**Background**

Owners of desktop 3D printers want to replace worn or weak filament feeders. We need a filament extruder: a motor-driven unit that pushes 1.75 mm plastic filament down a tube to the printer's hot end. It will sell worldwide as an upgrade, about 50,000 a year.

**Goals**

- Push filament with 75 N, using no more than half the motor's holding torque.
- Resolve at least 350 microsteps per millimetre, with a 1.8° motor at 16 microsteps.
- Let the user set the grip by hand for soft or stiff plastics. The setting must hold.
- Release with one finger, at no more than 35 N, and then pass filament 1.8 mm thick.
- Leave no more than 2 mm of filament unsupported below the drive point, for flexible grades.
- Let the user inch filament by hand with the power off.
- Run 2,000 hours, including fibre-filled filament.

**Constraints**

- Motor: NEMA 17, included. Four M3 holes on a 31 mm square, 4.5 mm deep; pilot 22 × 2 mm; D-shaft 5 × 24 mm.
- Frame: a flat surface with M3 threads in two rows 56 mm apart, three per row at 15 mm pitch. The first pair is 5 mm behind the frame's front edge. The tube runs down in front of that edge.
- Outlet: PTFE tube, 4 mm outside and 2 mm inside. The same seat must accept a hot end with a groove mount: 16 mm collars, the upper one 3.7 mm high, and a neck 12 mm in diameter and 6 mm high.
- Size: at most 75 mm wide, 95 mm high and 80 mm deep, motor and tube connector included.
- Mass: at most 400 g with the motor.
- Abuse: an 80 N push on the release and a 0.35 N m twist on any control that turns.
- Surroundings: 15 to 45 °C; the motor's case reaches 80 °C.
- Cost: at most €14 ex works, motor included.

The designer's answer:

## Torque and resolution set the drive

Filament needs a toothed driving shaft, the hob. I take a running diameter of 7.2 mm. Then 75 N needs 75 × 3.6 = 270 N mm at the hob. A 40 mm long motor holds 420 N mm, so 210 N mm may be used.

| Drive | Result at the brief's limits |
|---|---|
| Hob on the motor shaft | 270 N mm against 210; 3,200 / (π × 7.2) = 141 microsteps/mm. Fails both. |
| The same with a 48 mm motor | Motor grows from 280 g to about 335 g, which uses up the room under 400 g. Still 141 microsteps/mm. |
| Planetary gearhead | Needs a sun, planets, ring and carrier where a spur stage needs two gears, against the €14 aim. It also leaves no open rim for inching. |
| One 2:1 spur stage | Enough torque, but 283 microsteps/mm. |
| **One 3:1 spur stage** | 90 N mm at the motor, about 100 with losses; 424 microsteps/mm. |

The gears have 22 and 66 teeth of module 0.5, 22 mm apart. With module 0.8 the large gear would reach 52 mm right of the motor shaft, and the unit would be 85 mm wide.

The 34 mm gear stands 7.6 mm out of the lid's right side and 10 mm above its top. A thumb on that rim inches the filament.

## Gripping hard, letting go easily

I estimate that PLA needs about 50 N of pinch to be driven with 75 N, and soft filament far less. A 10 mm ball bearing, the idler, presses the filament against the hob. It sits in a sprung lever.

The lever could turn on its own pin, but that adds a pin and a boss. The motor shaft is already there, so the lever turns on it. The spring acts 22.7 mm above the shaft and the pinch 15.6 mm, so pinch is 1.46 times spring force.

The spring is 1 mm wire, 6.5 mm outside, with a rate of about 10.2 N/mm. A nut on an M4 screw shortens it by 1.1 to 4.4 mm, which gives 16 to 65 N of pinch. A thumbwheel turns the screw. The thread's 3.6° lead angle is well below the friction angle, so the spring alone cannot turn the screw.

The finger pushes 43.8 mm above the shaft. At full tension and full opening the spring gives 55 N, so the finger needs 55 × 22.7 / 43.8 = 29 N. The spring is then at least 8.7 mm long, against 8 mm solid. Pushed 32.8 mm above the shaft, the pad would take 55 × 22.7 / 32.8 = 38 N. So the floor under the finger stands at 36 mm, where it takes 55 × 22.7 / 36 = 34.7 N by nominal sizes, and the pad is about 14 mm high. Even a slim finger, 12 mm thick, pushes at 42 mm, with 55 × 22.7 / 42 = 30 N.

A block in the body stops the lever both ways. Without filament the idler stays 0.8 mm off the hob. Pressed, the gap is 2.0 mm at the hob's shoulders and 2.3 mm in its groove.

## The free length below the teeth

A guide reaches up between hob and idler. Its top must clear both, and its funnel must catch a filament end that arrives at a slant with the lever pressed. These two demands cost support: from the nip to the funnel's lip, 2.7 mm is free on the hob's side and 4.1 mm on the idler's. That misses the 2 mm target. The guide's lip must rise to within 2 mm of the nip. A narrower funnel alone won't bring it there, so the hob's shoulders, the idler and its stop have to be laid out anew with it; loading may get harder. The gaps beside the lip stay under 0.9 mm, about half the filament's thickness.

## Holding gear centres in a plastic housing

Body and lid meet in the filament's plane, 16 mm from the motor's face. Hob, outlet, lever and tension screw can then be laid in from the front.

A spigot on the body passes through the bracket and grips the motor's 22 mm pilot, which fixes the gear centres. The hob has a bearing in the body and another in the lid, 17.1 mm between their centres. Pinch and feed together give √(65² + 75²) = 99 N, about 50 N per bearing. The gear's tooth force of 16 N raises the rear one to about 56 N. Two pegs align the lid.

The hob lies almost exactly in front of one motor screw. Its rear bearing is therefore a push fit in the body, and comes out with the shaft to bare that screw.

The bracket could be a bent steel angle. In 2 mm sheet it weighs about 62 g, against about 14 g moulded, and takes the unit past 400 g.

## One outlet for tube and hot end

The outlet pocket has the groove mount's sizes. For tube use, an adaptor with the same groove sits there and carries an M6 push-in fitting. A PTFE liner joins guide and fitting.

## Materials and processes at 50,000 a year

The cost aim rules out machined housings; moulds pay at this volume.

| Piece | Material | Process | What it asks of the shape |
|---|---|---|---|
| Bracket | PA6-GF30 | Moulded, one slide | Draft, gussets, thin walls |
| Body, lid | PA6-GF30 | Moulded along the motor axis | Open channels, cored blocks |
| Lever | Acetal | Moulded, side slides | Pockets in both faces |
| Pinion | Steel | Sintered, cross-drilled, tapped | One outline along the axis |
| Large gear | Acetal | Moulded over the hob shaft | Thin ribbed web, even rim |
| Hob shaft | Stainless 420 | Turned, teeth rolled, hardened, ground | Plain shoulders |
| Guide | Acetal | Moulded along its bore | Stepped bore |
| Adaptor | Aluminium 6061-T6 | Turned from hexagon bar | Thread deeper than the fitting's |
| Thumbwheel | PA6-GF30 | Moulded over the screw | Cored between spokes |
| Tension screw | Steel C10C, nickel plated | Headed, rolled | Relief before the collar |
| Spring | Spring steel, nickel plated | Coiled | Closed ends |

Glass-filled nylon suits the parts against the hot motor. Acetal slides well on steel and filament.

Bought: the motor, two 5 × 9 × 3 bearings, the 623 idler bearing and its 3 × 8 pin, liner, fitting, M3 insert, M4 nut and M3 screws.

## Assembly from the front

1. Fix the pinion on the shaft's flat with its set screw.
2. Stack bracket and body on the motor; fit two screws.
3. Push in the hob with its gear and rear bearing.
4. Lay in the adaptor with fitting, liner and guide.
5. Slide the lever, with its idler, onto the shaft.
6. Lay in the thumbscrew with nut and spring.
7. Fit the lid, with the front bearing pressed in, and its three screws.

## Check against the brief

| Target | Verdict |
|---|---|
| 75 N at half torque | Motor: met, about 100 of 210 N mm. Grip: to be tested; estimated about 90 N in PLA at 60 N of pinch |
| 350 microsteps/mm | Met, 424 |
| Grip set by hand, holds | Range met, 16 to 65 N; holding to be tested under vibration |
| Release at 35 N or less | Met at full tension at 43.8 mm, 29 N, and with a slim finger, 30 N, or 33 N if the spring is a tenth too strong. Not shown right at the floor: 34.7 N leaves no room for that, so the floor must rise or the nut's travel shrink |
| Passes 1.8 mm | Met; 2.0 mm gap, least bore 2.0 mm |
| 2 mm unsupported | **Missed**, 2.7 and 4.1 mm |
| Inching by hand | Met; the rim stands 7.6 mm out, and 270 / 17 = 16 N there feeds with 75 N, plus a few newtons for the motor's detent |
| 2,000 hours | To be tested |
| Motor, frame, tube and groove mount | Met: screws 4 mm into the 4.5 mm holes, seat for the 22 mm pilot; foot holes at 56 and 15 mm, tube 13 mm in front of the frame's edge; 4.1 mm tube seat; 16.2 mm pocket for the collars, 12 × 6 mm neck |
| 75 × 95 × 80 mm | Met, 65 × 82 × 69 mm |
| 400 g | Likely, 365 g by estimate, 280 g of it the motor; to be confirmed by weighing samples |
| 80 N push, 0.35 N m twist | Pad's lip met by the sum below, 31 MPa against about 55 MPa at 45 °C; motor shaft and nut's stop open, see below; the rest to be tested |
| 15 to 45 °C, motor at 80 °C | To be tested |
| €14 | Not costed, so open until quotes are in; served by moulded housings, the shared shaft and the sintered pinion |

The finger pad's free lip is 2.5 mm thick. At 1.8 mm an 80 N push at its tip would give 80 × 4.8 / 6.5 = 59 MPa, near acetal's yield, and above it at 45 °C, where it is about 55 MPa. At 2.5 mm the push gives 80 × 4.8 / 12.5 = 31 MPa.

Weak spots that stay open:

- With the lever on its stop, an 80 N push at the lip's tip loads the motor shaft sideways. With the spring at its loosest, 21 N, the stop takes (80 × 48.6 − 21 × 22.7) / 17 = 201 N, which leaves 201 + 21 − 80 = 142 N on the shaft. That is several times the usual rating of such motors: the stop must move up toward the pad, or the motor's maker must allow the load.
- The nut's end stop bears on little more than the corners of its hexagon, at most 6 mm². A 0.35 N m twist presses it with about 350 / (0.2 × 4) = 440 N, over 70 MPa. A square nut in a square pocket would double the area.
- The lever runs on the shaft and its flat without a bush, so wear needs watching in the 2,000-hour test; if the bore wears loose, the lever must get a bush.
- The pinion's position along the shaft is set by hand, so assembly needs a 0.4 mm gauge between pinion and pilot.

The model that follows doesn't have the guide's higher lip yet. Three steps hold up its release to the toolmaker:

1. Settle the layout around the nip, then try loading soft filament.
2. Push the finger pad with 80 N at 45 °C.
3. Settle the weak spots, the release force at the floor, and the cost.

design.py (build123d, millimetres) builds the pieces and their assembly, and ends with product, the parts list, where each made piece names the folder of its shop programs. Its other words: bodies: what moves as one, the first standing still; joins: how the copies of a body hold; joints: a tree, each at 0 in the pose drawn; holds_by: the pair that keeps a setting, or hand, or load; stops: copies that meet at the end of a range; couples: gears, screws, belts and cables; springs: their two ends; order: each copy with the way it comes from, and how far; show: about six seconds of the product at work; stands: false if it is held, hung or bolted down; mounted: what a wall, door or bench holds; part_of: the larger machine; carries: the load of its use; yearly: how many are made in a year; spec: the ratings, loads, sizes and flows of such a product. Part 1 of 2:

FILE: design.py
"""Geared extruder for 1.75 mm filament: NEMA 17 stepper, 3:1 spur gears, sprung idler lever, Bowden outlet."""
from math import acos, cos, degrees, pi, radians, sin, tan

from build123d import *

# Housing coordinates: x right and y up from the motor shaft, z from the motor's face toward the lid.

DRAFT = 0.6
WALL = 2
M3 = 3
EDGE = 0.3  # broken edges
FIT = 0.2  # play of moulded faces
SNUG = 0.1  # play of moulded faces that locate, at the split; deeper in, the draft takes it up
CRUSH_RIBS, CRUSH_RIB_ANGLE, LEAD_IN = 6, 15, 0.4  # moulded seats
PRESS, LOCATE, PUSH = 0.1, 0.05, 0.02  # their ribs are tight by this on the diameter

# Motor, NEMA 17
MOTOR_SIDE, MOTOR_LENGTH, MOTOR_PITCH, MOTOR_TAPPED = 42.3, 40, 31, 4.5
FRONT_CAP, REAR_CAP, CAP_D, STATOR_D = 8, 9, 54.2, 50.6
PILOT_D, PILOT_H, SHAFT_D, SHAFT_LENGTH = 22, 2, 5, 24
FLAT_AT, FLAT_LENGTH = 2, 21
TAB_W, TAB_H, TAB_T, BOARD_T = 16, 4.2, 3, 1
SOCKET_W, SOCKET_H, SOCKET_T, SOCKET_PITCH = 14, 6.5, 5, 2  # JST PH, six ways
HALF = MOTOR_PITCH / 2
MOTOR_HOLES = [(x, y) for x in (-HALF, HALF) for y in (-HALF, HALF)]

# Levels from the motor's face
BACK = 2.5  # bracket's front, body's back
FLOOR = 6  # floor of the outlet block
SPLIT = BACK + 13.5  # plane of the filament, where body and lid meet
SEAM, LID_BACK, LID_FACE = 24.3, 26, 29

# Bracket
BRACKET_W, BRACKET_TOP, GUSSET_T, GUSSET_TOP = 48.6, 21.3, 2, 20
BRACKET_HOLE = 26  # passes the body's spigot
FOOT_W, FOOT_LENGTH, FOOT_T, FOOT_UNDER, FOOT_R, SOLE_T = 65, 39, 2.6, -22.7, 1.5, 1
FOOT_HOLE, FOOT_ROWS, FOOT_PITCH = 4, 56, 15

# Gears, 3:1: 424 microsteps a millimetre of filament
MODULE, PRESSURE_ANGLE, PINION_TEETH, GEAR_TEETH, BACKLASH = 0.5, 20, 22, 66, 0.1
CENTRES = MODULE * (PINION_TEETH + GEAR_TEETH) / 2
HOB_ANGLE = 45
HOB = (CENTRES * cos(radians(HOB_ANGLE)), CENTRES * sin(radians(HOB_ANGLE)))
PINION_BACK, GEAR_BACK, GEAR_FRONT = 2.4, 6.9, 10.9
PINION_BORE, SET_SCREW_AT, SET_SCREW_LENGTH, KEY_WAY = 5.02, 5, 4, 2.2
RIM_D, WEB_BACK, WEB_T, GEAR_RIBS, GEAR_RIB_W, GEAR_MARK_D, GEAR_MARKS_R = 28, 8.6, 1.5, 6, 1.2, 3, 12
GEAR_HUB_D, GEAR_RIB_ANGLE, DISH_D, DISH_BACK = 9.6, 10, 13.6, 9.3

# Hob shaft and its MR95 bearings
BEARING = (5, 6.3, 9, 3)  # bore, inner ring, outside, width
REAR_BEARING, FRONT_BEARING, BOSS_D, RELIEF_D = 5.9, LID_BACK - BEARING[3], 12.6, 7.6
HOB_D, HOB_BACK, HOB_FRONT = 8, 12.2, 19
GROOVE_D, GROOVE_R, BITE = 7.2, 1.4, 0.1  # diameter that the filament runs on, hollow of the crests, how far they sink into it
HOB_TEETH, TOOTH_H, TOOTH_ANGLE, TOOTH_LAND = 35, 0.4, 60, 0.05
CREST_D = GROOVE_D + 2 * BITE
JOURNAL_PRESS = 0.005  # k5, in the rear bearing
JOURNAL_PLAY = 0.015  # f6, in the front bearing, which slides on and off with the lid
KNURL_D, SHOULDER_D, END_PLAY = 6.3, 5.9, 0.3

# Filament path
FILAMENT_D, FILAMENT_X, BORE_D, TUBE_D = 1.75, 11.1, 2, 4
TUBE_SEAT = TUBE_D + 0.1
IDLER_BEARING = (3, 5.2, 10, 4)  # 623
IDLER_D, IDLER_W = IDLER_BEARING[2:]
IDLER = (FILAMENT_X - FILAMENT_D / 2 - IDLER_D / 2, HOB[1])
# The lever is upright on filament. Empty, it leans on its stop, the idler 0.8 clear of the hob; pressed, it opens their gap to 2, and 2.3 in the groove.
LEAN, LEVER_OPEN = 2, 4.5

# Body and lid
LEFT, RIGHT, BOTTOM, TOP, CORNER = -21.7, 25, -20.7, 22.5, 2.7
PLATE_T, PLATE_RIGHT = 2.5, 22
WALL_TOP, NOTCH_BOTTOM, NOTCH_BACK, TAB_TOP = 14.3, 10.6, 17.3, 12.3
LONG_SCREWS, SHORT_SCREW = [(-HALF, HALF), (-HALF, -HALF)], (21.2, -HALF)
CLEAR_D, POST_D, COUNTERBORE_D, SIGHT_D = 3.4, 7, 6.4, 6.5
INSERT_D, INSERT_LENGTH, UPPER_SCREW_SEAT, LOWER_SCREW_SEAT = 4, 5, 4, 8
OPENING_X, OPENING_Y, OPENING_PITCH, OPENING_SIZE, OPENING_DEPTH = -14.7, 20.3, 3.5, (2.4, 2), 6.5
ARROW_H, ARROW_W, ARROW_HEAD, ARROW_R, ARROW_ARC, ARROW_FROM, ARROW_TO = 0.3, 1.8, (4.2, 3.4), 9.3, (161, 290), -3.3, -13
SPIGOT_D, SPIGOT_H = 25.6, 2.2
PEGS, PEG_D, PEG_H, PEG_HOLE_DEPTH = [(-11, 15), (22, -9)], 2.5, 3, 8.5
STOP_Y = 11  # underside of the block that stops the lever

# Outlet: groove mount, collars 16 and neck 12 x 6
COLLAR_D, NECK_D, NECK_H, LOWER_COLLAR, UPPER_COLLAR = 16, 12, 6, 2.2, 3.7
COLLAR_CORNERS = 18  # the adaptor's collars are hexagons
NECK_BOTTOM = BOTTOM + LOWER_COLLAR
NECK_TOP = NECK_BOTTOM + NECK_H
ADAPTOR_TOP = NECK_TOP + UPPER_COLLAR
BLOCK_LEFT, BLOCK_TOP, RIB_T = 1, -4.2, 1.7
GUIDE_W, GUIDE_FOOT_W, GUIDE_FOOT_H, GUIDE_KEY, GUIDE_TIP, LINER_TOP, LINER_LENGTH = 6.2, 10, 2.4, 1, 14, 6, 21.2
NOSE_GAP, FUNNEL, FUNNEL_OFFSET, FUNNEL_DEPTH, FORK_Y = 0.3, (4.4, 3), -1, 4, 6
FITTING_THREAD, FITTING_THREAD_LENGTH, TAPPED_DEPTH, TAP_DRILL, TAP_DRILL_DEPTH = 6, 5, 7, 5, 8.6  # M6
FITTING_HEX, FITTING_HEX_H, FITTING_H, RELEASE_GAP, RELEASE_T, SLEEVE_D = 10, 6.6, 9, 1, 2, 6

# Tension screw, M4
SPRING_Y, HOUSING_RIGHT, HOUSING_BOTTOM, HOUSING_TOP, ROOF_FROM = 22.7, -8.2, 17.4, 28.1, 17
WINDOW_X, WINDOW_Y, WINDOW_BROW = (-19.1, -9.7), (22.9, 24.8), 22.3
END_WALL, CHANNEL = LEFT + WALL, 6.8
SCREW_D, SCREW_PITCH, SHANK_D, SCREW_COLLAR_D, SCREW_COLLAR_T, SCREW_TIP = 4, 0.7, 3.9, 6.9, 1.2, -9
THREAD_RELIEF_D, THREAD_RELIEF_W = 3.1, 0.8
NUT_X, NUT_AF, NUT_T = -16.5, 7, 3.2
NUT_TRAVEL = (END_WALL + SCREW_COLLAR_T - NUT_X, 1.3)  # from the screw's collar to the end of the channel's hexagon
WHEEL_FACE, WHEEL_D, WHEEL_T, WHEEL_HUB_D, WHEEL_HOLE, WHEEL_HOLE_DEPTH = -28.2, 15, 5.4, 5.8, 3.1, 1.6
WHEEL_NECK_D = 6.8
FLUTES, FLUTE_R, FLUTE_DEPTH, SPOKES, SPOKE_T, CELL_D, CELL_DEPTH = 12, 1.6, 0.5, 6, 0.8, 11.8, 3.8
SPRING_D, SPRING_WIRE, SPRING_COILS, SPRING_FREE = 6.5, 1, 6, 14.3  # 10.2 N/mm: the nut sets a pinch of 16 to 65 N on filament

# Lever, upright
LEVER_W, LEVER_WEB, LEVER_HUB_D, HUB_BACK, HUB_FRONT = 8, 1.8, 10, GEAR_FRONT + FIT, 23.5
SEAT_X, HORN_X, HORN_BOTTOM, HORN_R, LEVER_TOP = -2.1, -5, 27.2, 1.2, 36  # the top is the floor under the finger: lower down, release would take over 35 N
INLET_LEFT, INLET_RIGHT, INLET_BOTTOM, INLET_ROOF, INLET_R = 8, 16.3, 22.4, 2.1, 0.8
PAD_CENTRE, PAD_R, PAD_T, PAD_W, PAD_ARC = (10.4, 43.8), 14.8, 2.5, 12, (160, 225)
RIB, EJECTOR_PADS, EJECTOR_D, MARK_H = 1.4, {(3.4, 26): 4, (-1, 30.4): 1.8}, 2, 0.2
ARM_W, ARM_TOP, CHEEK, CHEEK_BOTTOM, IDLER_BOSS_D = 9.6, 10.6, 3.6, 13.5, 14.4
SLOT_D, SLOT_W, LAND_D = 10.6, 4.6, 4.6
TOE_X, TOE_W, HEEL_TOP = -14, 2.5, 17
INLET_D, INLET_X = 2.5, FILAMENT_X + 0.3  # clears the filament when upright, and swings across its line as the lever is pressed
PIP_D, PIP_H, PIN_D, FEED_TUBE_DEPTH, THRUST_D = 4.2, 1.6, 3, 8, 8.6
SPRING_START = NUT_X + NUT_T
SPRING_END = SEAT_X / cos(radians(LEAN)) + (SPRING_Y - SPRING_D / 2) * tan(radians(LEAN))

UP = (Align.CENTER, Align.CENTER, Align.MIN)
DOWN = (Align.CENTER, Align.CENTER, Align.MAX)


def level(z):
    return Plane.XY.offset(z)


def along_screw(x):
    """The plane across the tension screw at x."""
    return Plane((x, SPRING_Y, SPLIT), x_dir=(0, 0, 1), z_dir=(1, 0, 0))


def along_filament(y):
    """The plane across the filament at y."""
    return Plane((FILAMENT_X, y, SPLIT), x_dir=(1, 0, 0), z_dir=(0, 1, 0))


def polar(centre, radius, angle):
    return (centre[0] + radius * cos(radians(angle)), centre[1] + radius * sin(radians(angle)))


def turned(point, angle):
    """The point, turned about the motor shaft."""
    return tuple(Vector(point).rotate(Axis.Z, angle))[:2]


def span(x0, x1, y0, y1, mode=Mode.ADD):
    """A rectangle by its sides."""
    Polygon((x0, y0), (x1, y0), (x1, y1), (x0, y1), align=None, mode=mode)


def discs(diameter, *centres, mode=Mode.ADD):
    with Locations(*centres):
        Circle(diameter / 2, mode=mode)


def ribbed_seat(diameter, press, depth):
    """Room for a round part, from its lead-in at z = 0 upward: crush ribs grip the part, the flutes between them stay clear."""
    grip, clear, step = (diameter - press) / 2, (diameter + FIT) / 2, 360 // CRUSH_RIBS
    half = CRUSH_RIB_ANGLE / 2
    rib, flute = [(grip, -half), (grip, 0), (grip, half)], [(grip, half), (clear, step / 2), (grip, step - half)]
    with BuildPart(mode=Mode.PRIVATE) as seat:
        with BuildSketch():
            with BuildLine():
                for at in range(step // 2, 360, step):
                    for arc in (rib, flute):
                        ThreePointArc(*(polar((0, 0), r, at + a) for r, a in arc))
            make_face()
        extrude(amount=depth)
        Cone(clear + 0.05, grip - 0.05, LEAD_IN, align=UP)
    return seat.part


def drafted(amount, mode=Mode.ADD):
    """Extrudes the last sketch along z, narrowing by the mould's draft."""
    for solid in extrude(amount=amount, dir=(0, 0, 1), mode=Mode.PRIVATE).solids():
        box = solid.bounding_box()
        start = Plane((0, 0, box.min.Z if amount > 0 else box.max.Z), z_dir=(0, 0, amount))
        add(solid.draft([f for f in solid.faces() if abs(f.normal_at().Z) < 0.5], start, DRAFT), mode=mode)


def spur_outline(module, teeth, backlash=0):
    """Involute teeth, the first on +x."""
    pitch = module * teeth / 2
    base, root, tip = pitch * cos(radians(PRESSURE_ANGLE)), pitch - 1.25 * module, pitch + module
    involute = lambda r: tan(a := acos(min(base / r, 1))) - a
    half = lambda r: degrees((pi * module / 2 - backlash) / (2 * pitch) + involute(pitch) - involute(r))
    foot, step = max(base, root), 360 / teeth
    flank = [(r, half(r)) for r in (foot, (foot + tip) / 2, tip)]
    edges = []
    for at in (k * step for k in range(teeth)):
        point = lambda r, a: polar((0, 0), r, at + a)
        for side in (-1, 1):
            edges.append(Edge.make_three_point_arc(*(point(r, side * a) for r, a in flank)))
            if foot > root:
                edges.append(Edge.make_line(point(root, side * half(foot)), point(foot, side * half(foot))))
        edges.append(Edge.make_three_point_arc(point(tip, -half(tip)), point(tip, 0), point(tip, half(tip))))
        edges.append(Edge.make_three_point_arc(point(root, half(foot)), point(root, step / 2), point(root, step - half(foot))))
    return Face(Wire.combine(edges)[0])


def make_bracket():
    side, rear, flange = BRACKET_W / 2, BACK - FOOT_LENGTH, FOOT_UNDER + FOOT_T
    with BuildPart() as bracket:
        with BuildSketch(level(BACK)) as section:
            span(-side, side, FOOT_UNDER, BRACKET_TOP)
            span(-FOOT_W / 2, FOOT_W / 2, FOOT_UNDER - 1, flange)
            fillet(section.vertices().filter_by(lambda v: abs(abs(v.X) - side) + abs(v.Y - flange) < 0.01), 1)
        drafted(-FOOT_LENGTH)
        split(bisect_by=Plane.XZ.offset(-FOOT_UNDER), keep=Keep.BOTTOM)  # the sole is flat and square to the plate
        with BuildSketch(level(rear)):  # room for the motor, between the gussets
            span(GUSSET_T - side, side - GUSSET_T, FOOT_UNDER + SOLE_T, 2 * BRACKET_TOP)
        drafted(-rear, Mode.SUBTRACT)
        with BuildSketch(Plane.ZY):  # slope of the gussets
            Polygon((0, GUSSET_TOP), (0, BRACKET_TOP), (rear, BRACKET_TOP), (rear, flange), align=None)
        extrude(amount=FOOT_W, both=True, mode=Mode.SUBTRACT)
        fillet(bracket.edges().filter_by(Axis.Y, tolerance=2).filter_by(lambda e: abs(e.center().X) > FOOT_W / 2 - 1), FOOT_R)
        with BuildSketch():
            Circle(BRACKET_HOLE / 2)
            discs(CLEAR_D, *MOTOR_HOLES)
        extrude(amount=BACK, mode=Mode.SUBTRACT)
        add(foot_holes(), mode=Mode.SUBTRACT)
    return bracket.part


def foot_holes():
    with BuildPart() as holes:
        with BuildSketch(Plane((0, FOOT_UNDER, BACK - FOOT_LENGTH / 2), x_dir=(1, 0, 0), z_dir=(0, 1, 0))):
            with GridLocations(FOOT_ROWS, FOOT_PITCH, 2, 3):
                Circle(FOOT_HOLE / 2)
        extrude(amount=FOOT_T + EDGE)
    return holes.part


def outlet_block():
    """Outline of the block that holds guide and adaptor, half in the body and half in the lid."""
    Polygon((BLOCK_LEFT, BOTTOM), (RIGHT - CORNER, BOTTOM), (RIGHT, BOTTOM + CORNER), (RIGHT, BLOCK_TOP - CORNER), (RIGHT - CORNER, BLOCK_TOP),
            (BLOCK_LEFT + 4, BLOCK_TOP), (BLOCK_LEFT, BLOCK_TOP - 3.4), align=None)


def shared_rooms(way):
    """What is hollow on one side of the split (-1 body, 1 lid): the nut's channel and the outlet's pockets."""
    collar, neck, foot, guide = (COLLAR_D + FIT) / 2, NECK_D / 2, (GUIDE_FOOT_W + FIT) / 2, (GUIDE_W + SNUG) / 2
    with BuildPart() as rooms:
        with BuildSketch(level(SPLIT)):  # the pockets' sides key the adaptor's hexagons; the rib between them wedges into its groove
            span(FILAMENT_X - collar, FILAMENT_X + collar, NECK_TOP - SNUG / 2, ADAPTOR_TOP + FIT / 2)
            span(FILAMENT_X - collar, FILAMENT_X + collar, BOTTOM - 1, NECK_BOTTOM + SNUG / 2)
            span(FILAMENT_X + GUIDE_KEY - foot, FILAMENT_X + GUIDE_KEY + foot, ADAPTOR_TOP, ADAPTOR_TOP + GUIDE_FOOT_H + SNUG / 2)
            span(FILAMENT_X - neck - 0.6, FILAMENT_X + neck + 0.6, NECK_BOTTOM + RIB_T, NECK_TOP - RIB_T)  # cores the neck's rib
        drafted(way * (SPLIT - FLOOR))
        with BuildSketch(level(SPLIT)):
            span(FILAMENT_X - guide, FILAMENT_X + guide, ADAPTOR_TOP, BLOCK_TOP + 1)
        drafted(way * guide)
        with Locations(along_filament(BOTTOM)):  # crush ribs in both halves take up the neck's play
            add(ribbed_seat(NECK_D, PRESS, ADAPTOR_TOP - BOTTOM))
        with Locations(along_screw(END_WALL)):
            Cylinder((SHANK_D + FIT) / 2, 2 * WALL, align=DOWN)
            Cylinder(CHANNEL / 2, HOUSING_RIGHT - END_WALL + 1, align=UP)
        with BuildSketch(along_screw(END_WALL)):  # keeps the nut from turning; its end stops the nut
            RegularPolygon((NUT_AF + FIT) / 2, 6, major_radius=False)
        extrude(amount=NUT_X + NUT_T + NUT_TRAVEL[1] - END_WALL)
    return rooms.part

def make_body():
    with BuildPart() as body:
        with BuildSketch(level(BACK)) as plate:
            Polygon((LEFT, BOTTOM + CORNER), (LEFT + CORNER, BOTTOM), (PLATE_RIGHT - 1, BOTTOM), (PLATE_RIGHT - 1, 0), (PLATE_RIGHT, HALF), (PLATE_RIGHT, TOP), (LEFT, TOP), align=None)
            fillet(plate.vertices().group_by(Axis.X)[-1].sort_by(Axis.Y)[-1], BOSS_D / 2)
            Circle(PILOT_D / 2 + FIT, mode=Mode.SUBTRACT)
        drafted(PLATE_T)
        with Locations((0, 0, BACK - SPIGOT_H)):  # spigot: it grips the motor's NEMA 17 pilot, and so fixes the gears' centres
            Cylinder(SPIGOT_D / 2, SPIGOT_H, align=UP)
            add(ribbed_seat(PILOT_D, LOCATE, SPIGOT_H), mode=Mode.SUBTRACT)
        with BuildSketch(level(BACK + PLATE_T)):  # way in for the set screw's key, to set the pinion flush with the gear
            span(-KEY_WAY / 2, KEY_WAY / 2, 0, TOP + 1)
        drafted(SET_SCREW_AT - KEY_WAY / 2 - BACK - PLATE_T, Mode.SUBTRACT)
        with BuildSketch(level(BACK)) as walls:  # side wall, bottom wall and the post in their corner
            post = POST_D / 2 - HALF
            Polygon((LEFT, WALL_TOP), (LEFT, BOTTOM + CORNER), (LEFT + CORNER, BOTTOM), (BLOCK_LEFT + 1, BOTTOM), (BLOCK_LEFT + 1, BOTTOM + WALL), (post, BOTTOM + WALL),
                    (post, post), (LEFT + WALL, post), (LEFT + WALL, WALL_TOP), align=None)
            fillet(walls.vertices().sort_by_distance((post, post))[0], POST_D / 2)
        drafted(SEAM - BACK)
        with BuildSketch(level(BACK)):  # spring housing, upper post and outlet block
            span(LEFT, HOUSING_RIGHT, HOUSING_BOTTOM, HOUSING_TOP)
            discs(POST_D, LONG_SCREWS[0])
            span(LEFT + 1, -HALF, WALL_TOP - WALL, WALL_TOP)
            outlet_block()
            span(-HALF - 1, HOUSING_RIGHT, STOP_Y, HOUSING_BOTTOM)  # stops the lever both ways
        drafted(SPLIT - BACK)
        with Locations(*[(*at, SPLIT) for at in PEGS]):  # pegs: they bring the lid's bearing in line with the body's
            Cylinder(PEG_D / 2, PEG_H, align=UP)
        chamfer(body.edges().filter_by(GeomType.CIRCLE).filter_by_position(Axis.Z, SPLIT + 1, SPLIT + PEG_H + 1), EDGE)
        with BuildSketch(level(BACK)):  # bearing boss
            discs(BOSS_D, HOB)
        drafted(REAR_BEARING + BEARING[3] - BACK)
        with BuildSketch(level(SEAM)):  # notch for the lid's tab
            span(LEFT - 1, LEFT + WALL + 1, NOTCH_BOTTOM, WALL_TOP + 1)
        drafted(NOTCH_BACK - SEAM, Mode.SUBTRACT)
        with BuildSketch(level(SEAM)):  # room for the lid's block
            span(BLOCK_LEFT - FIT, BLOCK_LEFT + 2, BOTTOM - 1, BOTTOM + WALL + 1)
        drafted(SPLIT - SEAM, Mode.SUBTRACT)
        add(shared_rooms(-1), mode=Mode.SUBTRACT)
        with BuildSketch(level(SPLIT)):  # way in for the lower body screw
            span(HALF - COUNTERBORE_D / 2, HALF + COUNTERBORE_D / 2 - FIT, -HALF - COUNTERBORE_D / 2, NECK_TOP + 1)
        drafted(LOWER_SCREW_SEAT - SPLIT, Mode.SUBTRACT)
        with BuildSketch(level(FLOOR)):  # its seat, which also walls the insert in
            span(HALF - COUNTERBORE_D / 2, HALF + COUNTERBORE_D / 2, NECK_BOTTOM + 1, NECK_TOP - 1)
        drafted(LOWER_SCREW_SEAT - FLOOR)
        with BuildSketch(level(BACK)):  # cores the spring housing from behind
            span(LEFT + WALL, HOUSING_RIGHT - WALL, HOUSING_BOTTOM + WALL, HOUSING_TOP - WALL)
        drafted(SPLIT - CHANNEL / 2 - WALL - BACK, Mode.SUBTRACT)
        with BuildSketch(level(BACK)), Locations(*PEGS):  # cores the blocks under the pegs
            SlotOverall(2 * PEG_D, PEG_D + FIT, rotation=90)
        drafted(SPLIT - WALL - BACK, Mode.SUBTRACT)
        with BuildSketch(level(SEAM)):
            discs(CLEAR_D + 0.4, *LONG_SCREWS, SHORT_SCREW, (HALF, HALF), (HALF, -HALF))
        drafted(BACK - SEAM, Mode.SUBTRACT)
        with Locations(Pos(*HOB, REAR_BEARING + BEARING[3]) * Rot(180, 0, 0)):  # the bearing comes out with the hob shaft, and bares the screw behind it
            add(ribbed_seat(BEARING[2], PUSH, BEARING[3]), mode=Mode.SUBTRACT)
        with Locations((*HOB, REAR_BEARING)):
            Hole(RELIEF_D / 2, REAR_BEARING - UPPER_SCREW_SEAT)
        with Locations((*SHORT_SCREW, BACK)):
            Cylinder(INSERT_D / 2, INSERT_LENGTH, align=UP, mode=Mode.SUBTRACT)
    return body.part


def lid_outline():
    Polygon((LEFT, TOP), (LEFT, BOTTOM + CORNER), (LEFT + CORNER, BOTTOM), (RIGHT - CORNER, BOTTOM), (RIGHT, BOTTOM + CORNER), (RIGHT, TOP - CORNER), (RIGHT - CORNER, TOP), align=None)


def arrow_head(at, heading):
    with Locations(Location(at, heading)):
        Polygon((0, -ARROW_HEAD[0] / 2), (ARROW_HEAD[1], 0), (0, ARROW_HEAD[0] / 2), align=None)

def make_lid():
    stem = (GUIDE_W + SNUG) / 2 - (FORK_Y - ADAPTOR_TOP - GUIDE_FOOT_H) * tan(radians(DRAFT))
    with BuildPart() as lid:
        with BuildSketch(level(LID_BACK)):
            lid_outline()
            span(LEFT, HOUSING_RIGHT, HOUSING_BOTTOM, HOUSING_TOP)
        drafted(LID_FACE - LID_BACK)
        with BuildSketch(level(LID_BACK)):  # rim, with pads behind the counterbores
            lid_outline()
            offset(amount=-WALL, kind=Kind.INTERSECTION, mode=Mode.SUBTRACT)
            span(LEFT, LEFT + WALL, TAB_TOP, HOUSING_BOTTOM, Mode.SUBTRACT)
            discs(COUNTERBORE_D + 3, LONG_SCREWS[0])
            span(LEFT + WALL, -HALF + POST_D / 2 + 1, BOTTOM + WALL, -HALF + POST_D / 2 + 1)
        drafted(SEAM - LID_BACK)
        with BuildSketch(level(LID_BACK)):  # cover of the spring housing, upper post and outlet block
            span(LEFT, HOUSING_RIGHT, HOUSING_BOTTOM, HOUSING_TOP)
            discs(POST_D, LONG_SCREWS[0])
            outlet_block()
            span(-HALF - 1, HOUSING_RIGHT, STOP_Y + LEAD_IN, HOUSING_BOTTOM)  # takes a peg, clear of the lever's toe
            span(FILAMENT_X - stem - RIB_T, FILAMENT_X + stem + RIB_T, FORK_Y, FORK_Y + RIB_T)  # fork that steadies the guide's nose
        drafted(SPLIT - LID_BACK)
        with BuildSketch(along_filament(FORK_Y)):
            Polygon((-stem - LEAD_IN, 0), (-stem, -1), (-stem, -stem), (stem, -stem), (stem, -1), (stem + LEAD_IN, 0), align=None)
        extrude(amount=RIB_T, dir=(0, 1, 0), mode=Mode.SUBTRACT)
        with Locations(*[(*at, SPLIT) for at in PEGS]):
            add(ribbed_seat(PEG_D, LOCATE, PEG_HOLE_DEPTH), mode=Mode.SUBTRACT)
        with BuildSketch(level(LID_BACK)):  # tab
            span(LEFT, -HALF, NOTCH_BOTTOM + FIT, TAB_TOP)
            span(-HALF - M3, -HALF, TAB_TOP, HALF)  # ties it to the post
        drafted(NOTCH_BACK + FIT - LID_BACK)
        with BuildSketch(level(LID_BACK)):  # bearing boss
            discs(BOSS_D, HOB)
        drafted(-BEARING[3])
        with BuildSketch(level(LID_BACK)):  # keeps the lever on the shaft
            Circle(LEVER_HUB_D / 2)
        drafted(HUB_FRONT + FIT - LID_BACK)
        with BuildSketch(Plane.ZY):  # sloping roof
            Polygon((ROOF_FROM, HOUSING_TOP), (LID_FACE, TOP), (LID_FACE, HOUSING_TOP), align=None)
        extrude(amount=2 * RIGHT, both=True, mode=Mode.SUBTRACT)
        fillet(lid.faces().sort_by(Axis.Z)[-1].edges().filter_by(lambda e: e.center().Y < TOP - 1), EDGE)
        add([shared_rooms(1), lid_window()], mode=Mode.SUBTRACT)
        with BuildSketch(level(LID_FACE)):  # three openings core the spring housing's cover
            with Locations((OPENING_X, OPENING_Y)), GridLocations(OPENING_PITCH, 0, 3, 1):
                Rectangle(*OPENING_SIZE)
        drafted(-OPENING_DEPTH, Mode.SUBTRACT)
        with BuildSketch(level(SPLIT)):
            discs(CLEAR_D + 0.1, *LONG_SCREWS, SHORT_SCREW)
            Circle(SIGHT_D / 2 + 0.1)
        drafted(LID_FACE - SPLIT, Mode.SUBTRACT)
        with Locations(*[(*at, LID_FACE) for at in (*LONG_SCREWS, SHORT_SCREW)]):
            Hole(COUNTERBORE_D / 2, LID_FACE - LID_BACK)
        with Locations((*HOB, FRONT_BEARING)):
            add(ribbed_seat(BEARING[2], PRESS, BEARING[3]), mode=Mode.SUBTRACT)
            Cylinder(RELIEF_D / 2, BEARING[3] + 0.5, align=UP, mode=Mode.SUBTRACT)
        with BuildSketch(level(LID_FACE)):  # raised arrows: the way the hob turns and the filament runs
            with BuildLine(mode=Mode.PRIVATE) as arc:
                CenterArc(HOB, ARROW_R, ARROW_ARC[0], ARROW_ARC[1] - ARROW_ARC[0])
            SlotArc(arc.wire(), ARROW_W)
            arrow_head(polar(HOB, ARROW_R, ARROW_ARC[1]), ARROW_ARC[1] + 100)
            span(FILAMENT_X - ARROW_W / 2, FILAMENT_X + ARROW_W / 2, ARROW_TO, ARROW_FROM)
            arrow_head((FILAMENT_X, ARROW_TO), -90)
        extrude(amount=ARROW_H)
    return lid.part


def lid_window():
    """Opening in the roof, through which the nut's setting is seen."""
    with BuildPart() as window:
        with BuildSketch(level(LID_FACE)):
            span(*WINDOW_X, *WINDOW_Y)
        drafted(SPLIT + 1 - LID_FACE)
        with BuildSketch(level(LID_FACE)):  # the roof ends above it in a land, not in a feather edge
            span(*WINDOW_X, WINDOW_Y[0], HOUSING_TOP)
        drafted(WINDOW_BROW - LID_FACE)
    return window.part


def make_lever():
    pad, arm, cheek, web = PAD_R - PAD_T / 2, ARM_W / 2, IDLER[0] + CHEEK, LEVER_WEB / 2
    lean_in = (SPLIT - BACK) * tan(radians(DRAFT))  # of the stop block's sides
    heel = [turned((HOUSING_RIGHT - lean_in, y), LEAN - LEVER_OPEN) for y in (HEEL_TOP, STOP_Y - 1)]  # meets the block's side when pressed
    toe = [turned((x, STOP_Y + lean_in), LEAN) for x in (TOE_X + TOE_W, TOE_X)]  # meets its underside when empty
    with BuildPart() as lever:
        with BuildSketch(level(SPLIT)) as side:  # arm, idler cheek, inlet block, the horn under the pad, heel and toe
            Polygon((-arm, 0), (arm, 0), (arm, ARM_TOP), (cheek, CHEEK_BOTTOM), (cheek, INLET_BOTTOM), (INLET_RIGHT, INLET_BOTTOM), (INLET_RIGHT, LEVER_TOP), (0, LEVER_TOP),
                    *(polar(PAD_CENTRE, pad, angle) for angle in range(204, 179, -12)), polar(PAD_CENTRE, PAD_R - 0.05, 181),
                    (HORN_X, HORN_BOTTOM), (SEAT_X, HORN_BOTTOM), (SEAT_X, heel[0][1]), *heel, *toe, (toe[1][0], toe[1][1] - TOE_W), align=None)
            fillet(side.vertices().sort_by_distance((HORN_X, HORN_BOTTOM))[0], HORN_R)
            fillet([side.vertices().sort_by_distance(at)[0] for at in ((INLET_RIGHT, LEVER_TOP), (SEAT_X, HORN_BOTTOM), (SEAT_X, HEEL_TOP))], INLET_R)
        drafted(LEVER_W / 2)
        with BuildSketch(level(SPLIT)):  # finger pad
            with BuildLine(mode=Mode.PRIVATE) as arc:
                CenterArc(PAD_CENTRE, pad, PAD_ARC[0], PAD_ARC[1] - PAD_ARC[0])
            SlotArc(arc.wire(), PAD_T)
        drafted(PAD_W / 2)
        fillet(lever.edges().group_by(Axis.Z)[-1], EDGE)
        with BuildSketch(level(SPLIT + LEVER_W / 2)) as pockets:
            left, upper, lower = HORN_X + RIB, LEVER_TOP - INLET_ROOF, STOP_Y - TOE_W
            Polygon((left, HORN_BOTTOM + RIB), (SEAT_X + RIB, HORN_BOTTOM + RIB), (INLET_LEFT / 2, LEVER_TOP - 1), (left, PAD_CENTRE[1]), align=None)
            discs(2 * PAD_R + 1, PAD_CENTRE, mode=Mode.SUBTRACT)
            Polygon((SEAT_X + RIB, INLET_BOTTOM - 1), (INLET_LEFT, INLET_BOTTOM - 1), (INLET_LEFT, upper), (INLET_LEFT - INLET_ROOF, upper), (SEAT_X + RIB, HORN_BOTTOM - 0.5), align=None)
            Polygon((TOE_X + RIB, lower), (RIB - arm, RIB / 2), (arm - RIB, RIB / 2), (arm - RIB, ARM_TOP + 1), (RIB - arm - TOE_W, ARM_TOP + 1), (RIB - arm - TOE_W, lower), align=None)
            discs(LEVER_HUB_D + 2 * FIT, (0, 0), mode=Mode.SUBTRACT)
            discs(IDLER_BOSS_D, IDLER, mode=Mode.SUBTRACT)
            fillet(pockets.vertices(), 0.5)
        drafted(web - LEVER_W / 2, Mode.SUBTRACT)
        mirror(about=level(SPLIT))
        for diameter, end in ((LEVER_HUB_D, HUB_FRONT), (LEVER_HUB_D, SPLIT - LEVER_W / 2), (THRUST_D, HUB_BACK)):  # hub; its end bears on the pinion, clear of the gear
            with BuildSketch(level(SPLIT)):
                Circle(diameter / 2)
            drafted(end - SPLIT)
        with BuildSketch(level(SPLIT + LEVER_W / 2)) as panel:  # raised panel on the inlet block
            span(INLET_LEFT + FIT, INLET_RIGHT - FIT, INLET_BOTTOM + FIT, LEVER_TOP - INLET_R)
            fillet(panel.vertices(), INLET_R)
        extrude(amount=MARK_H)
        for at, diameter in EJECTOR_PADS.items():
            with Locations((*at, SPLIT + web)):
                Cylinder(diameter / 2, MARK_H, align=UP)
        with Locations((*polar(PAD_CENTRE, pad, 180), SPLIT + PAD_W / 2)):  # ejector's mark in the pad's edge
            Hole(EJECTOR_D / 2, MARK_H)
        with Locations(along_screw(SEAT_X + FIT)):  # pip in the spring
            Cone(PIP_D / 2 - EDGE, PIP_D / 2, PIP_H, align=DOWN)
        add([idler_slot(), inlet_bore()], mode=Mode.SUBTRACT)
        with Locations((*IDLER, SPLIT + LEVER_W / 2)):  # grips the idler pin all round
            CounterSinkHole((PIN_D - PRESS) / 2, (PIN_D + FIT) / 2, LEVER_W, 60)
        with Locations((0, 0, HUB_FRONT)):  # runs on the motor shaft
            Hole((SHAFT_D + FIT) / 2, HUB_FRONT - HUB_BACK)
    return lever.part


def idler_slot():
    """Room for the idler, open toward the hob."""
    with BuildPart() as slot:
        with BuildSketch(level(SPLIT)):
            discs(SLOT_D, IDLER)
            Polygon((IDLER[0], IDLER[1] - SLOT_D / 2), (INLET_RIGHT, IDLER[1] - SLOT_D / 2 - FIT), (INLET_RIGHT, IDLER[1] + SLOT_D / 2 + FIT), (IDLER[0], IDLER[1] + SLOT_D / 2), align=None)
        extrude(amount=SLOT_W / 2, both=True)
        add(land_window())
        with Locations(*[(*IDLER, SPLIT + side * (IDLER_W + SNUG + RIB) / 2) for side in (-1, 1)]):  # lands hold it by its inner ring, and keep the outer one off the cheeks
            Cylinder(LAND_D / 2, RIB, mode=Mode.SUBTRACT)
    return slot.part


def land_window():
    """Way through the heel for the core that forms the back of the idler's lands."""
    with BuildPart() as window:
        with BuildSketch(Plane((*IDLER, SPLIT), x_dir=(0, 1, 0), z_dir=(-1, 0, 0))):
            Rectangle(LAND_D + FIT, SLOT_W)
        extrude(amount=IDLER[0] - TOE_X, taper=-DRAFT)
    return window.part


def inlet_bore():
    """Seat for a 4 mm feed tube, funnel and filament bore."""
    with BuildPart() as bore:
        with BuildSketch(level(SPLIT)):
            seat = LEVER_TOP - FEED_TUBE_DEPTH
            with Locations((INLET_X, 0)):
                Polygon((0, INLET_BOTTOM), (INLET_D / 2, INLET_BOTTOM), (INLET_D / 2, seat - 1.3), (TUBE_D / 2, seat), (TUBE_D / 2 + 0.1, LEVER_TOP), (0, LEVER_TOP), align=None)
        revolve(axis=Axis((INLET_X, 0, SPLIT), (0, 1, 0)))
    return bore.part


def make_pinion():  # locked on the motor shaft's flat by a set screw
    with BuildPart() as pinion:
        with BuildSketch(level(PINION_BACK)):
            add(spur_outline(MODULE, PINION_TEETH))
            Circle(PINION_BORE / 2, mode=Mode.SUBTRACT)
        extrude(amount=GEAR_FRONT - PINION_BACK)
        with Locations(Plane.YZ * Pos(0, SET_SCREW_AT)):
            Cylinder(M3 / 2, CENTRES, align=UP, mode=Mode.SUBTRACT)
    return pinion.part


def make_gear():  # moulded on the hob shaft's knurl; z = 0 where its hub meets the hob's plain shoulder
    with BuildPart() as gear:
        with BuildSketch(level(GEAR_BACK - HOB_BACK)):
            add(spur_outline(MODULE, GEAR_TEETH, BACKLASH))
            Circle(RIM_D / 2, mode=Mode.SUBTRACT)
        extrude(amount=GEAR_FRONT - GEAR_BACK)
        with Locations((0, 0, WEB_BACK - HOB_BACK)):
            Cylinder(RIM_D / 2, WEB_T, align=UP)
            Cone(RIM_D / 2 + FIT, RIM_D / 2, WEB_BACK - GEAR_BACK, align=DOWN, mode=Mode.SUBTRACT)  # drafted recess
            Cylinder(GEAR_HUB_D / 2, HOB_BACK - WEB_BACK, align=UP)
            with PolarLocations(RIM_D / 4, GEAR_RIBS, GEAR_RIB_ANGLE):
                Box(RIM_D / 2 + 1, GEAR_RIB_W, DISH_BACK + WEB_T - WEB_BACK, align=UP)
            with PolarLocations(GEAR_MARKS_R, GEAR_RIBS, GEAR_RIB_ANGLE + 180 / GEAR_RIBS):  # ejector pads
                Cylinder(GEAR_MARK_D / 2, WEB_T + MARK_H, align=UP)
            Cylinder(DISH_D / 2 + WEB_T, DISH_BACK + WEB_T - WEB_BACK, align=UP)  # the web is dished over the bearing boss
            Cylinder(DISH_D / 2, DISH_BACK - WEB_BACK, align=UP, mode=Mode.SUBTRACT)
        Hole(KNURL_D / 2)
    return gear.part


def hob_steps():
    """Diameter, back and front of each step of the hob shaft."""
    rear, front = REAR_BEARING + BEARING[3], FRONT_BEARING - END_PLAY
    ends = [z - HOB_BACK for z in (REAR_BEARING + FIT, rear, DISH_BACK, HOB_BACK, HOB_FRONT, front, LID_BACK - FIT)]
    return list(zip((BEARING[0] + JOURNAL_PRESS, SHOULDER_D, KNURL_D, HOB_D, SHOULDER_D, BEARING[0] - JOURNAL_PLAY), ends, ends[1:]))


def make_hob():  # z as for the gear
    centre, lean = CREST_D / 2 + GROOVE_R, radians(TOOTH_ANGLE / 2 + 180 / HOB_TEETH)
    corner = polar((centre, 0), -CREST_D / 2, degrees(TOOTH_LAND / CREST_D) - 180 / HOB_TEETH)  # of a crest
    flank = [(r, corner[1] + (corner[0] - r) * tan(lean)) for r in (GROOVE_R - TOOTH_H, GROOVE_R + TOOTH_H)]
    with BuildPart() as gash:  # between two teeth; it follows the groove's curve
        with BuildSketch():
            Polygon(*((r, -y) for r, y in flank), *flank[::-1], align=None)
        revolve(axis=Axis.Y)
    with BuildPart() as hob:
        for diameter, back, front in hob_steps():
            with Locations((0, 0, back)):
                Cylinder(diameter / 2, front - back, align=UP)
        ends = hob.edges().group_by(Axis.Z)
        chamfer(ends[0] + ends[-1], EDGE)
        with Locations((0, 0, SPLIT - HOB_BACK)):  # concave groove between plain shoulders; its teeth are rolled in, not cut
            Torus(centre, GROOVE_R, mode=Mode.SUBTRACT)
            with PolarLocations(centre, HOB_TEETH):
                add(gash.part, mode=Mode.SUBTRACT)
    return hob.part

def make_guide():  # z is the filament's line, from the adaptor's top
    height, seat = GUIDE_TIP - ADAPTOR_TOP, LINER_TOP - ADAPTOR_TOP
    with BuildPart() as guide:
        with Locations((GUIDE_KEY, 0)):  # the foot stands off centre, so it fits its pocket one way only
            Box(GUIDE_FOOT_W, GUIDE_FOOT_W, GUIDE_FOOT_H, align=UP)
        with BuildSketch(level(GUIDE_FOOT_H)):
            Rectangle(GUIDE_W, GUIDE_W)
        drafted(height - GUIDE_FOOT_H)
        with BuildSketch(Plane.XZ * Pos(-FILAMENT_X, -ADAPTOR_TOP)):  # the nose reaches up between the hob and the idler on its stop
            discs(IDLER_D + 2 * NOSE_GAP, turned(IDLER, -LEAN))
            discs(HOB_D + 2 * NOSE_GAP, HOB)
        extrude(amount=GUIDE_W, both=True, mode=Mode.SUBTRACT)
        with BuildSketch():
            Circle(TUBE_SEAT / 2 + 0.15)
        drafted(seat, Mode.SUBTRACT)
        Hole(BORE_D / 2)
        with BuildSketch(level(height - FUNNEL_DEPTH)):  # the funnel reaches under the opened idler, to catch the filament's end
            Circle(BORE_D / 2)
        with BuildSketch(level(height)), Locations((FUNNEL_OFFSET, 0)):
            Ellipse(FUNNEL[0] / 2, FUNNEL[1] / 2)
        loft(mode=Mode.SUBTRACT)
    return guide.part


def make_adaptor():  # groove mount, of hexagon bar; z up from the face on which the fitting seats
    with BuildPart() as adaptor:
        Cylinder(COLLAR_CORNERS / 2, ADAPTOR_TOP - BOTTOM, align=UP)
        ends = adaptor.edges().group_by(Axis.Z)
        chamfer(ends[0] + ends[-1], EDGE)
        with BuildSketch():  # its flats hold it while the fitting is tightened
            RegularPolygon(COLLAR_D / 2, 6, major_radius=False)
        extrude(amount=ADAPTOR_TOP - BOTTOM, mode=Mode.INTERSECT)
        with BuildSketch(level(LOWER_COLLAR)):
            Circle(COLLAR_CORNERS / 2)
            Circle(NECK_D / 2, mode=Mode.SUBTRACT)
        extrude(amount=NECK_H, mode=Mode.SUBTRACT)
        Hole(TUBE_SEAT / 2)
        Cylinder(FITTING_THREAD / 2, TAPPED_DEPTH, align=UP, mode=Mode.SUBTRACT)
        Cylinder(TAP_DRILL / 2, TAP_DRILL_DEPTH, align=UP, mode=Mode.SUBTRACT)
        with Locations((0, 0, TAP_DRILL_DEPTH)):
            Cone(TAP_DRILL / 2, 0, TAP_DRILL / 2 * tan(radians(20)), align=UP, mode=Mode.SUBTRACT)
    return adaptor.part


def make_wheel():  # moulded on the tension screw's knurl; z from the outer face toward the housing
    with BuildPart() as wheel:
        with BuildSketch() as rim:
            Circle(WHEEL_D / 2)
            with PolarLocations(WHEEL_D / 2 + FLUTE_R - FLUTE_DEPTH, FLUTES, 180 / FLUTES):
                Circle(FLUTE_R, mode=Mode.SUBTRACT)
            fillet(rim.vertices(), EDGE)
        drafted(WHEEL_T)
        Cylinder(WHEEL_NECK_D / 2, LEFT - FIT - WHEEL_FACE, align=UP)
        with BuildSketch() as cells:
            Circle(CELL_D / 2)
            Circle(WHEEL_HUB_D / 2, mode=Mode.SUBTRACT)
            with PolarLocations(CELL_D / 4, SPOKES):
                Rectangle(CELL_D / 2 + 1, SPOKE_T, mode=Mode.SUBTRACT)
            fillet(cells.vertices(), 0.4)
        drafted(CELL_DEPTH, Mode.SUBTRACT)
        Hole(WHEEL_HOLE / 2)
        with Locations((0, 0, WHEEL_HOLE_DEPTH)):
            Cylinder(SHANK_D / 2, WHEEL_T, align=UP, mode=Mode.SUBTRACT)
    return wheel.part


def make_tension_screw():  # its collar bears on the housing's end wall; z as for the thumbwheel
    collar = END_WALL - WHEEL_FACE
    with BuildPart() as screw:
        with Locations((0, 0, WHEEL_HOLE_DEPTH)):
            Cylinder(SHANK_D / 2, collar - WHEEL_HOLE_DEPTH, align=UP)
        with Locations((0, 0, collar)):
            Cylinder(SCREW_COLLAR_D / 2, SCREW_COLLAR_T, align=UP)
            Cylinder(THREAD_RELIEF_D / 2, SCREW_COLLAR_T + THREAD_RELIEF_W, align=UP)  # lets the nut run up to the collar
        with Locations((0, 0, SCREW_TIP - WHEEL_FACE)):
            Cylinder(SCREW_D / 2, SCREW_TIP - END_WALL - SCREW_COLLAR_T - THREAD_RELIEF_W, align=DOWN)
        fillet(screw.edges().filter_by(GeomType.CIRCLE).group_by(SortBy.RADIUS)[-1], EDGE)
    return screw.part


def tube(outside, inside, length):
    with BuildPart() as part:
        Cylinder(outside / 2, length, align=UP)
        Hole(inside / 2)
    return part.part


def make_spring():
    return tube(SPRING_D, SPRING_D - 2 * SPRING_WIRE, SPRING_END - SPRING_START)


# Bought parts

def motor_block(front, length, over_corners):
    with BuildPart() as block:
        with BuildSketch(level(front)) as section:
            Rectangle(MOTOR_SIDE, MOTOR_SIDE)
            Circle(over_corners / 2, mode=Mode.INTERSECT)
            fillet(section.vertices(), 1.5)
        extrude(amount=-length)
    return block.part

def make_motor_caps():
    with BuildPart() as caps:
        add([motor_block(0, FRONT_CAP, CAP_D), motor_block(REAR_CAP - MOTOR_LENGTH, REAR_CAP, CAP_D)])
        Cylinder(PILOT_D / 2, PILOT_H, align=UP)
        with Locations((0, 0, PILOT_H)):
            Hole(SHAFT_D / 2 + 0.05, PILOT_H + FRONT_CAP - 1)
        with Locations(*MOTOR_HOLES):
            Hole(M3 / 2, MOTOR_TAPPED)
        with Locations((0, MOTOR_SIDE / 2, -MOTOR_LENGTH)):  # backs the socket
            Box(TAB_W, TAB_H, TAB_T, align=(Align.CENTER, Align.MIN, Align.MIN))
    return caps.part


def make_motor_stator():
    return motor_block(-FRONT_CAP, MOTOR_LENGTH - FRONT_CAP - REAR_CAP, STATOR_D)


def make_motor_shaft():
    with BuildPart() as shaft:
        with Locations((0, 0, SHAFT_LENGTH)):
            Cylinder(SHAFT_D / 2, SHAFT_LENGTH + FRONT_CAP - 1.2, align=DOWN)
        chamfer(shaft.edges().group_by(Axis.Z)[-1], 0.3)
        with Locations((FLAT_AT, 0, SHAFT_LENGTH)):
            Box(SHAFT_D, SHAFT_D, FLAT_LENGTH, align=(Align.MIN, Align.CENTER, Align.MAX), mode=Mode.SUBTRACT)
    return shaft.part


def make_motor_board():
    with BuildPart() as board:
        Box(TAB_W, BOARD_T, TAB_H, align=(Align.CENTER, Align.MAX, Align.MIN))
    return board.part


def make_motor_socket():
    with BuildPart() as socket:
        with Locations((0, -BOARD_T - SOCKET_T / 2)):
            Box(SOCKET_W, SOCKET_T, SOCKET_H, align=UP)
            with Locations((0, 0, 1.5)):
                Box(SOCKET_W - 1.2, SOCKET_T - 1.2, SOCKET_H, align=UP, mode=Mode.SUBTRACT)
    return socket.part


def make_motor_pin():
    with BuildPart() as pin:
        with Locations((0, -BOARD_T - SOCKET_T / 2, 1.5)):
            Box(0.5, 0.5, 3.5, align=UP)
    return pin.part


def make_button_screw(length):  # ISO 7380 M3
    with BuildPart() as screw:
        with BuildSketch(Plane.XZ):
            with BuildLine():
                Polyline((1.3, 1.65), (0, 1.65), (0, -length), (1.15, -length), (1.5, 0.35 - length), (1.5, 0), (2.85, 0), (2.85, 0.25))
                RadiusArc((2.85, 0.25), (1.3, 1.65), -3)
            make_face()
        revolve(axis=Axis.Z)
        with BuildSketch(level(1.65)):
            RegularPolygon(1, 6, major_radius=False)
        extrude(amount=-1.1, mode=Mode.SUBTRACT)
    return screw.part


def make_set_screw():  # ISO 4026 M3
    with BuildPart() as screw:
        Cylinder(M3 / 2, SET_SCREW_LENGTH, align=DOWN)
        chamfer(screw.edges().group_by(Axis.Z)[0], 0.36)
        with BuildSketch():
            RegularPolygon(0.75, 6, major_radius=False)
        extrude(amount=-1.5, mode=Mode.SUBTRACT)
    return screw.part


def make_nut():  # ISO 4032 M4
    with BuildPart() as nut:
        with BuildSketch():
            RegularPolygon(NUT_AF / 2, 6, major_radius=False)
            Circle(SCREW_D / 2, mode=Mode.SUBTRACT)
        extrude(amount=NUT_T)
    return nut.part


def make_insert():  # heat-set, M3
    with BuildPart() as insert:
        Cylinder(INSERT_D / 2, INSERT_LENGTH, align=DOWN)
        Hole(M3 / 2)
    return insert.part


def make_dowel():  # ISO 8734
    with BuildPart() as pin:
        Cylinder(PIN_D / 2, LEVER_W, align=UP)
        chamfer(pin.edges().filter_by(GeomType.CIRCLE), 0.2)
    return pin.part


def make_fitting_body():  # seats on z = 0, the tube goes in from +z
    with BuildPart() as body:
        Cylinder(FITTING_HEX / 2 - 0.05, FITTING_H, align=UP)
        fillet(body.edges().group_by(Axis.Z)[-1], 1.6)
        with BuildSketch():
            RegularPolygon(FITTING_HEX / 2, 6, major_radius=False)
        extrude(amount=FITTING_HEX_H)
        Cylinder(FITTING_THREAD / 2, FITTING_THREAD_LENGTH, align=DOWN)
        chamfer(body.edges().group_by(Axis.Z)[0], 0.5)
        Hole(BORE_D / 2 + 0.1)
        with Locations((0, 0, FITTING_H)):
            CounterBoreHole(TUBE_SEAT / 2, SLEEVE_D / 2 + 0.05, 5.5, FITTING_H)
    return body.part


def make_fitting_collar():
    with BuildPart() as collar:
        with Locations((0, 0, FITTING_H + RELEASE_GAP)):
            Cylinder(FITTING_HEX / 2, RELEASE_T, align=UP)
            chamfer(collar.edges().filter_by(GeomType.CIRCLE), 0.25)
            Cylinder(SLEEVE_D / 2, 5, align=DOWN)
        Hole(TUBE_SEAT / 2)
    return collar.part


HEIGHT = FITTING_H + RELEASE_GAP + RELEASE_T - BOTTOM  # of the motor shaft over the fitting's collar
FRAME = Pos(0, 0, HEIGHT) * Rot(90, 0, 0)
LEVER = FRAME * Rot(0, 0, -LEAN)
HOB_AT = FRAME * Pos(*HOB, HOB_BACK) * Rot(0, 0, (HOB_ANGLE * (GEAR_TEETH + PINION_TEETH) + 180) / GEAR_TEETH)  # in mesh
SOCKET = FRAME * Pos(0, MOTOR_SIDE / 2, TAB_T - MOTOR_LENGTH) * Rot(-90, 0, 0)
FITTING = FRAME * along_filament(BOTTOM).location * Rot(180, 0, 0)

if __name__ == "__main__":
    bearing_inner, bearing_outer = tube(BEARING[1], BEARING[0], BEARING[3]), tube(BEARING[2], BEARING[1] + 0.1, BEARING[3])
    long_screw, motor_pin = make_button_screw(30), make_motor_pin()
    assembly = Compound(children=[
        FRAME * make_bracket(),  # Bracket-1
        FRAME * make_body(),  # Body-1
        FRAME * make_lid(),  # Lid-1
        LEVER * make_lever(),  # Lever-1
        FRAME * make_pinion(),  # Pinion-1
        HOB_AT * make_gear(),  # Large gear-1
        HOB_AT * make_hob(),  # Hob shaft-1
        FRAME * along_filament(ADAPTOR_TOP).location * make_guide(),  # Filament guide-1
        FRAME * along_filament(BOTTOM).location * Rot(0, 0, 30) * make_adaptor(),  # Bowden adaptor-1
        FRAME * along_screw(WHEEL_FACE).location * make_wheel(),  # Thumbwheel-1
        FRAME * along_screw(WHEEL_FACE).location * make_tension_screw(),  # Tension screw-1
        FRAME * along_screw(SPRING_START).location * make_spring(),  # Spring-1
        FRAME * along_screw(NUT_X).location * make_nut(),  # Tension nut-1
        FRAME * make_motor_caps(),  # Motor caps-1
        FRAME * make_motor_stator(),  # Motor stator-1
        FRAME * make_motor_shaft(),  # Motor shaft-1
        SOCKET * make_motor_board(),  # Motor board-1
        SOCKET * make_motor_socket(),  # Motor socket-1
        *[SOCKET * place * motor_pin for place in GridLocations(SOCKET_PITCH, 0, 6, 1)],  # Motor pin
        FRAME * Pos(FLAT_AT + SET_SCREW_LENGTH, 0, SET_SCREW_AT) * Rot(0, 90, 0) * make_set_screw(),  # Set screw-1
        *[FRAME * Pos(*HOB, z) * bearing_inner for z in (REAR_BEARING, FRONT_BEARING)],  # Bearing inner ring
        *[FRAME * Pos(*HOB, z) * bearing_outer for z in (REAR_BEARING, FRONT_BEARING)],  # Bearing outer ring
        LEVER * Pos(*IDLER, SPLIT - IDLER_W / 2) * tube(IDLER_BEARING[1], PIN_D, IDLER_W),  # Idler inner ring-1
        LEVER * Pos(*IDLER, SPLIT - IDLER_W / 2) * tube(IDLER_D, IDLER_BEARING[1] + 0.1, IDLER_W),  # Idler outer ring-1
        LEVER * Pos(*IDLER, SPLIT - LEVER_W / 2) * make_dowel(),  # Idler pin-1
        FRAME * along_filament(BOTTOM + FITTING_THREAD_LENGTH).location * tube(TUBE_D, BORE_D, LINER_LENGTH),  # Liner-1
        FITTING * make_fitting_body(),  # Fitting body-1
        FITTING * make_fitting_collar(),  # Fitting collar-1
        FRAME * Pos(*SHORT_SCREW, BACK) * Rot(180, 0, 0) * make_insert(),  # Insert-1
        FRAME * Pos(HALF, HALF, UPPER_SCREW_SEAT) * make_button_screw(8),  # Upper body screw-1
        FRAME * Pos(HALF, -HALF, LOWER_SCREW_SEAT) * make_button_screw(12),  # Lower body screw-1
        *[FRAME * Pos(*at, LID_BACK) * long_screw for at in LONG_SCREWS],  # Long lid screw
        FRAME * Pos(*SHORT_SCREW, LID_BACK) * make_button_screw(22),  # Short lid screw-1
    ])


def point(x, y, z, frame=FRAME):
    return list((frame * Pos(x, y, z)).position)


def made(folder, material, finish="black plastic", **more):
    return {"folder": folder, "material": material, "finish": finish, **more}


def thread(male, d, pitch, start, end):
    return {"male": male, "d": d, "pitch": pitch, "from": start, "to": end}


MOTOR = "NEMA 17 stepper motor 42 x 40, D shaft 5 x 24 with a flat 21 long, 1.7 A, 0.42 N m, with JST PH socket"
MR95 = "ball bearing MR95ZZ, 5 x 9 x 3"
PUSH_IN = "push-in fitting M6, short, for 4 mm tube"
FEED_FORCE, PINCH_FORCE, THUMB_FORCE = 75, 60, 80  # N
MOTOR_TORQUE, FINGER_TORQUE = 420, 350  # N mm
FORWARD = [0, -1, 0]
TURNS = [360 * travel / SCREW_PITCH for travel in NUT_TRAVEL]

product = {
    "name": "Geared filament extruder",
    "yearly": 50000,
    "pieces": {
        "Bracket": made("bracket", "PA6-GF30"),
        "Body": made("body", "PA6-GF30"),
        "Lid": made("lid", "PA6-GF30"),
        "Lever": made("lever", "acetal (POM)"),
        "Pinion": made("pinion", "sintered steel", "steel"),
        "Large gear": made("large_gear", "acetal (POM)"),
        "Hob shaft": made("hob_shaft", "stainless steel 420", "stainless steel"),
        "Filament guide": made("filament_guide", "acetal (POM)"),
        "Bowden adaptor": made("bowden_adaptor", "aluminium 6061-T6", "aluminium"),
        "Thumbwheel": made("thumbwheel", "PA6-GF30"),
        "Tension screw": made("tension_screw", "cold-heading steel C10C", "nickel"),
        "Spring": made("spring", "spring steel", "nickel"),
        "Tension nut": {"bought": "ISO4032 M4", "finish": "nickel"},
        "Motor caps": {"bought": MOTOR, "material": "die-cast aluminium", "finish": "aluminium", "grams": 53,
                       "threads": [thread(False, M3, 0.5, [x, y, 0], [x, y, -MOTOR_TAPPED]) for x, y in MOTOR_HOLES]},
        "Motor stator": {"bought": MOTOR, "material": "laminated steel", "finish": "black paint", "grams": 222},
        "Motor shaft": {"bought": MOTOR, "material": "stainless steel 303", "finish": "ground steel", "grams": 4},
        "Motor board": {"bought": MOTOR, "material": "FR4", "finish": "dark green plastic", "grams": 0.2},
        "Motor socket": {"bought": MOTOR, "material": "PA6", "finish": "white plastic", "grams": 0.3},
        "Motor pin": {"bought": MOTOR, "material": "brass", "finish": "tin", "grams": 0.01},
        "Set screw": {"bought": "ISO4026 M3x4", "finish": "blackened steel"},  # this and the five M3 screws have a nylon locking patch
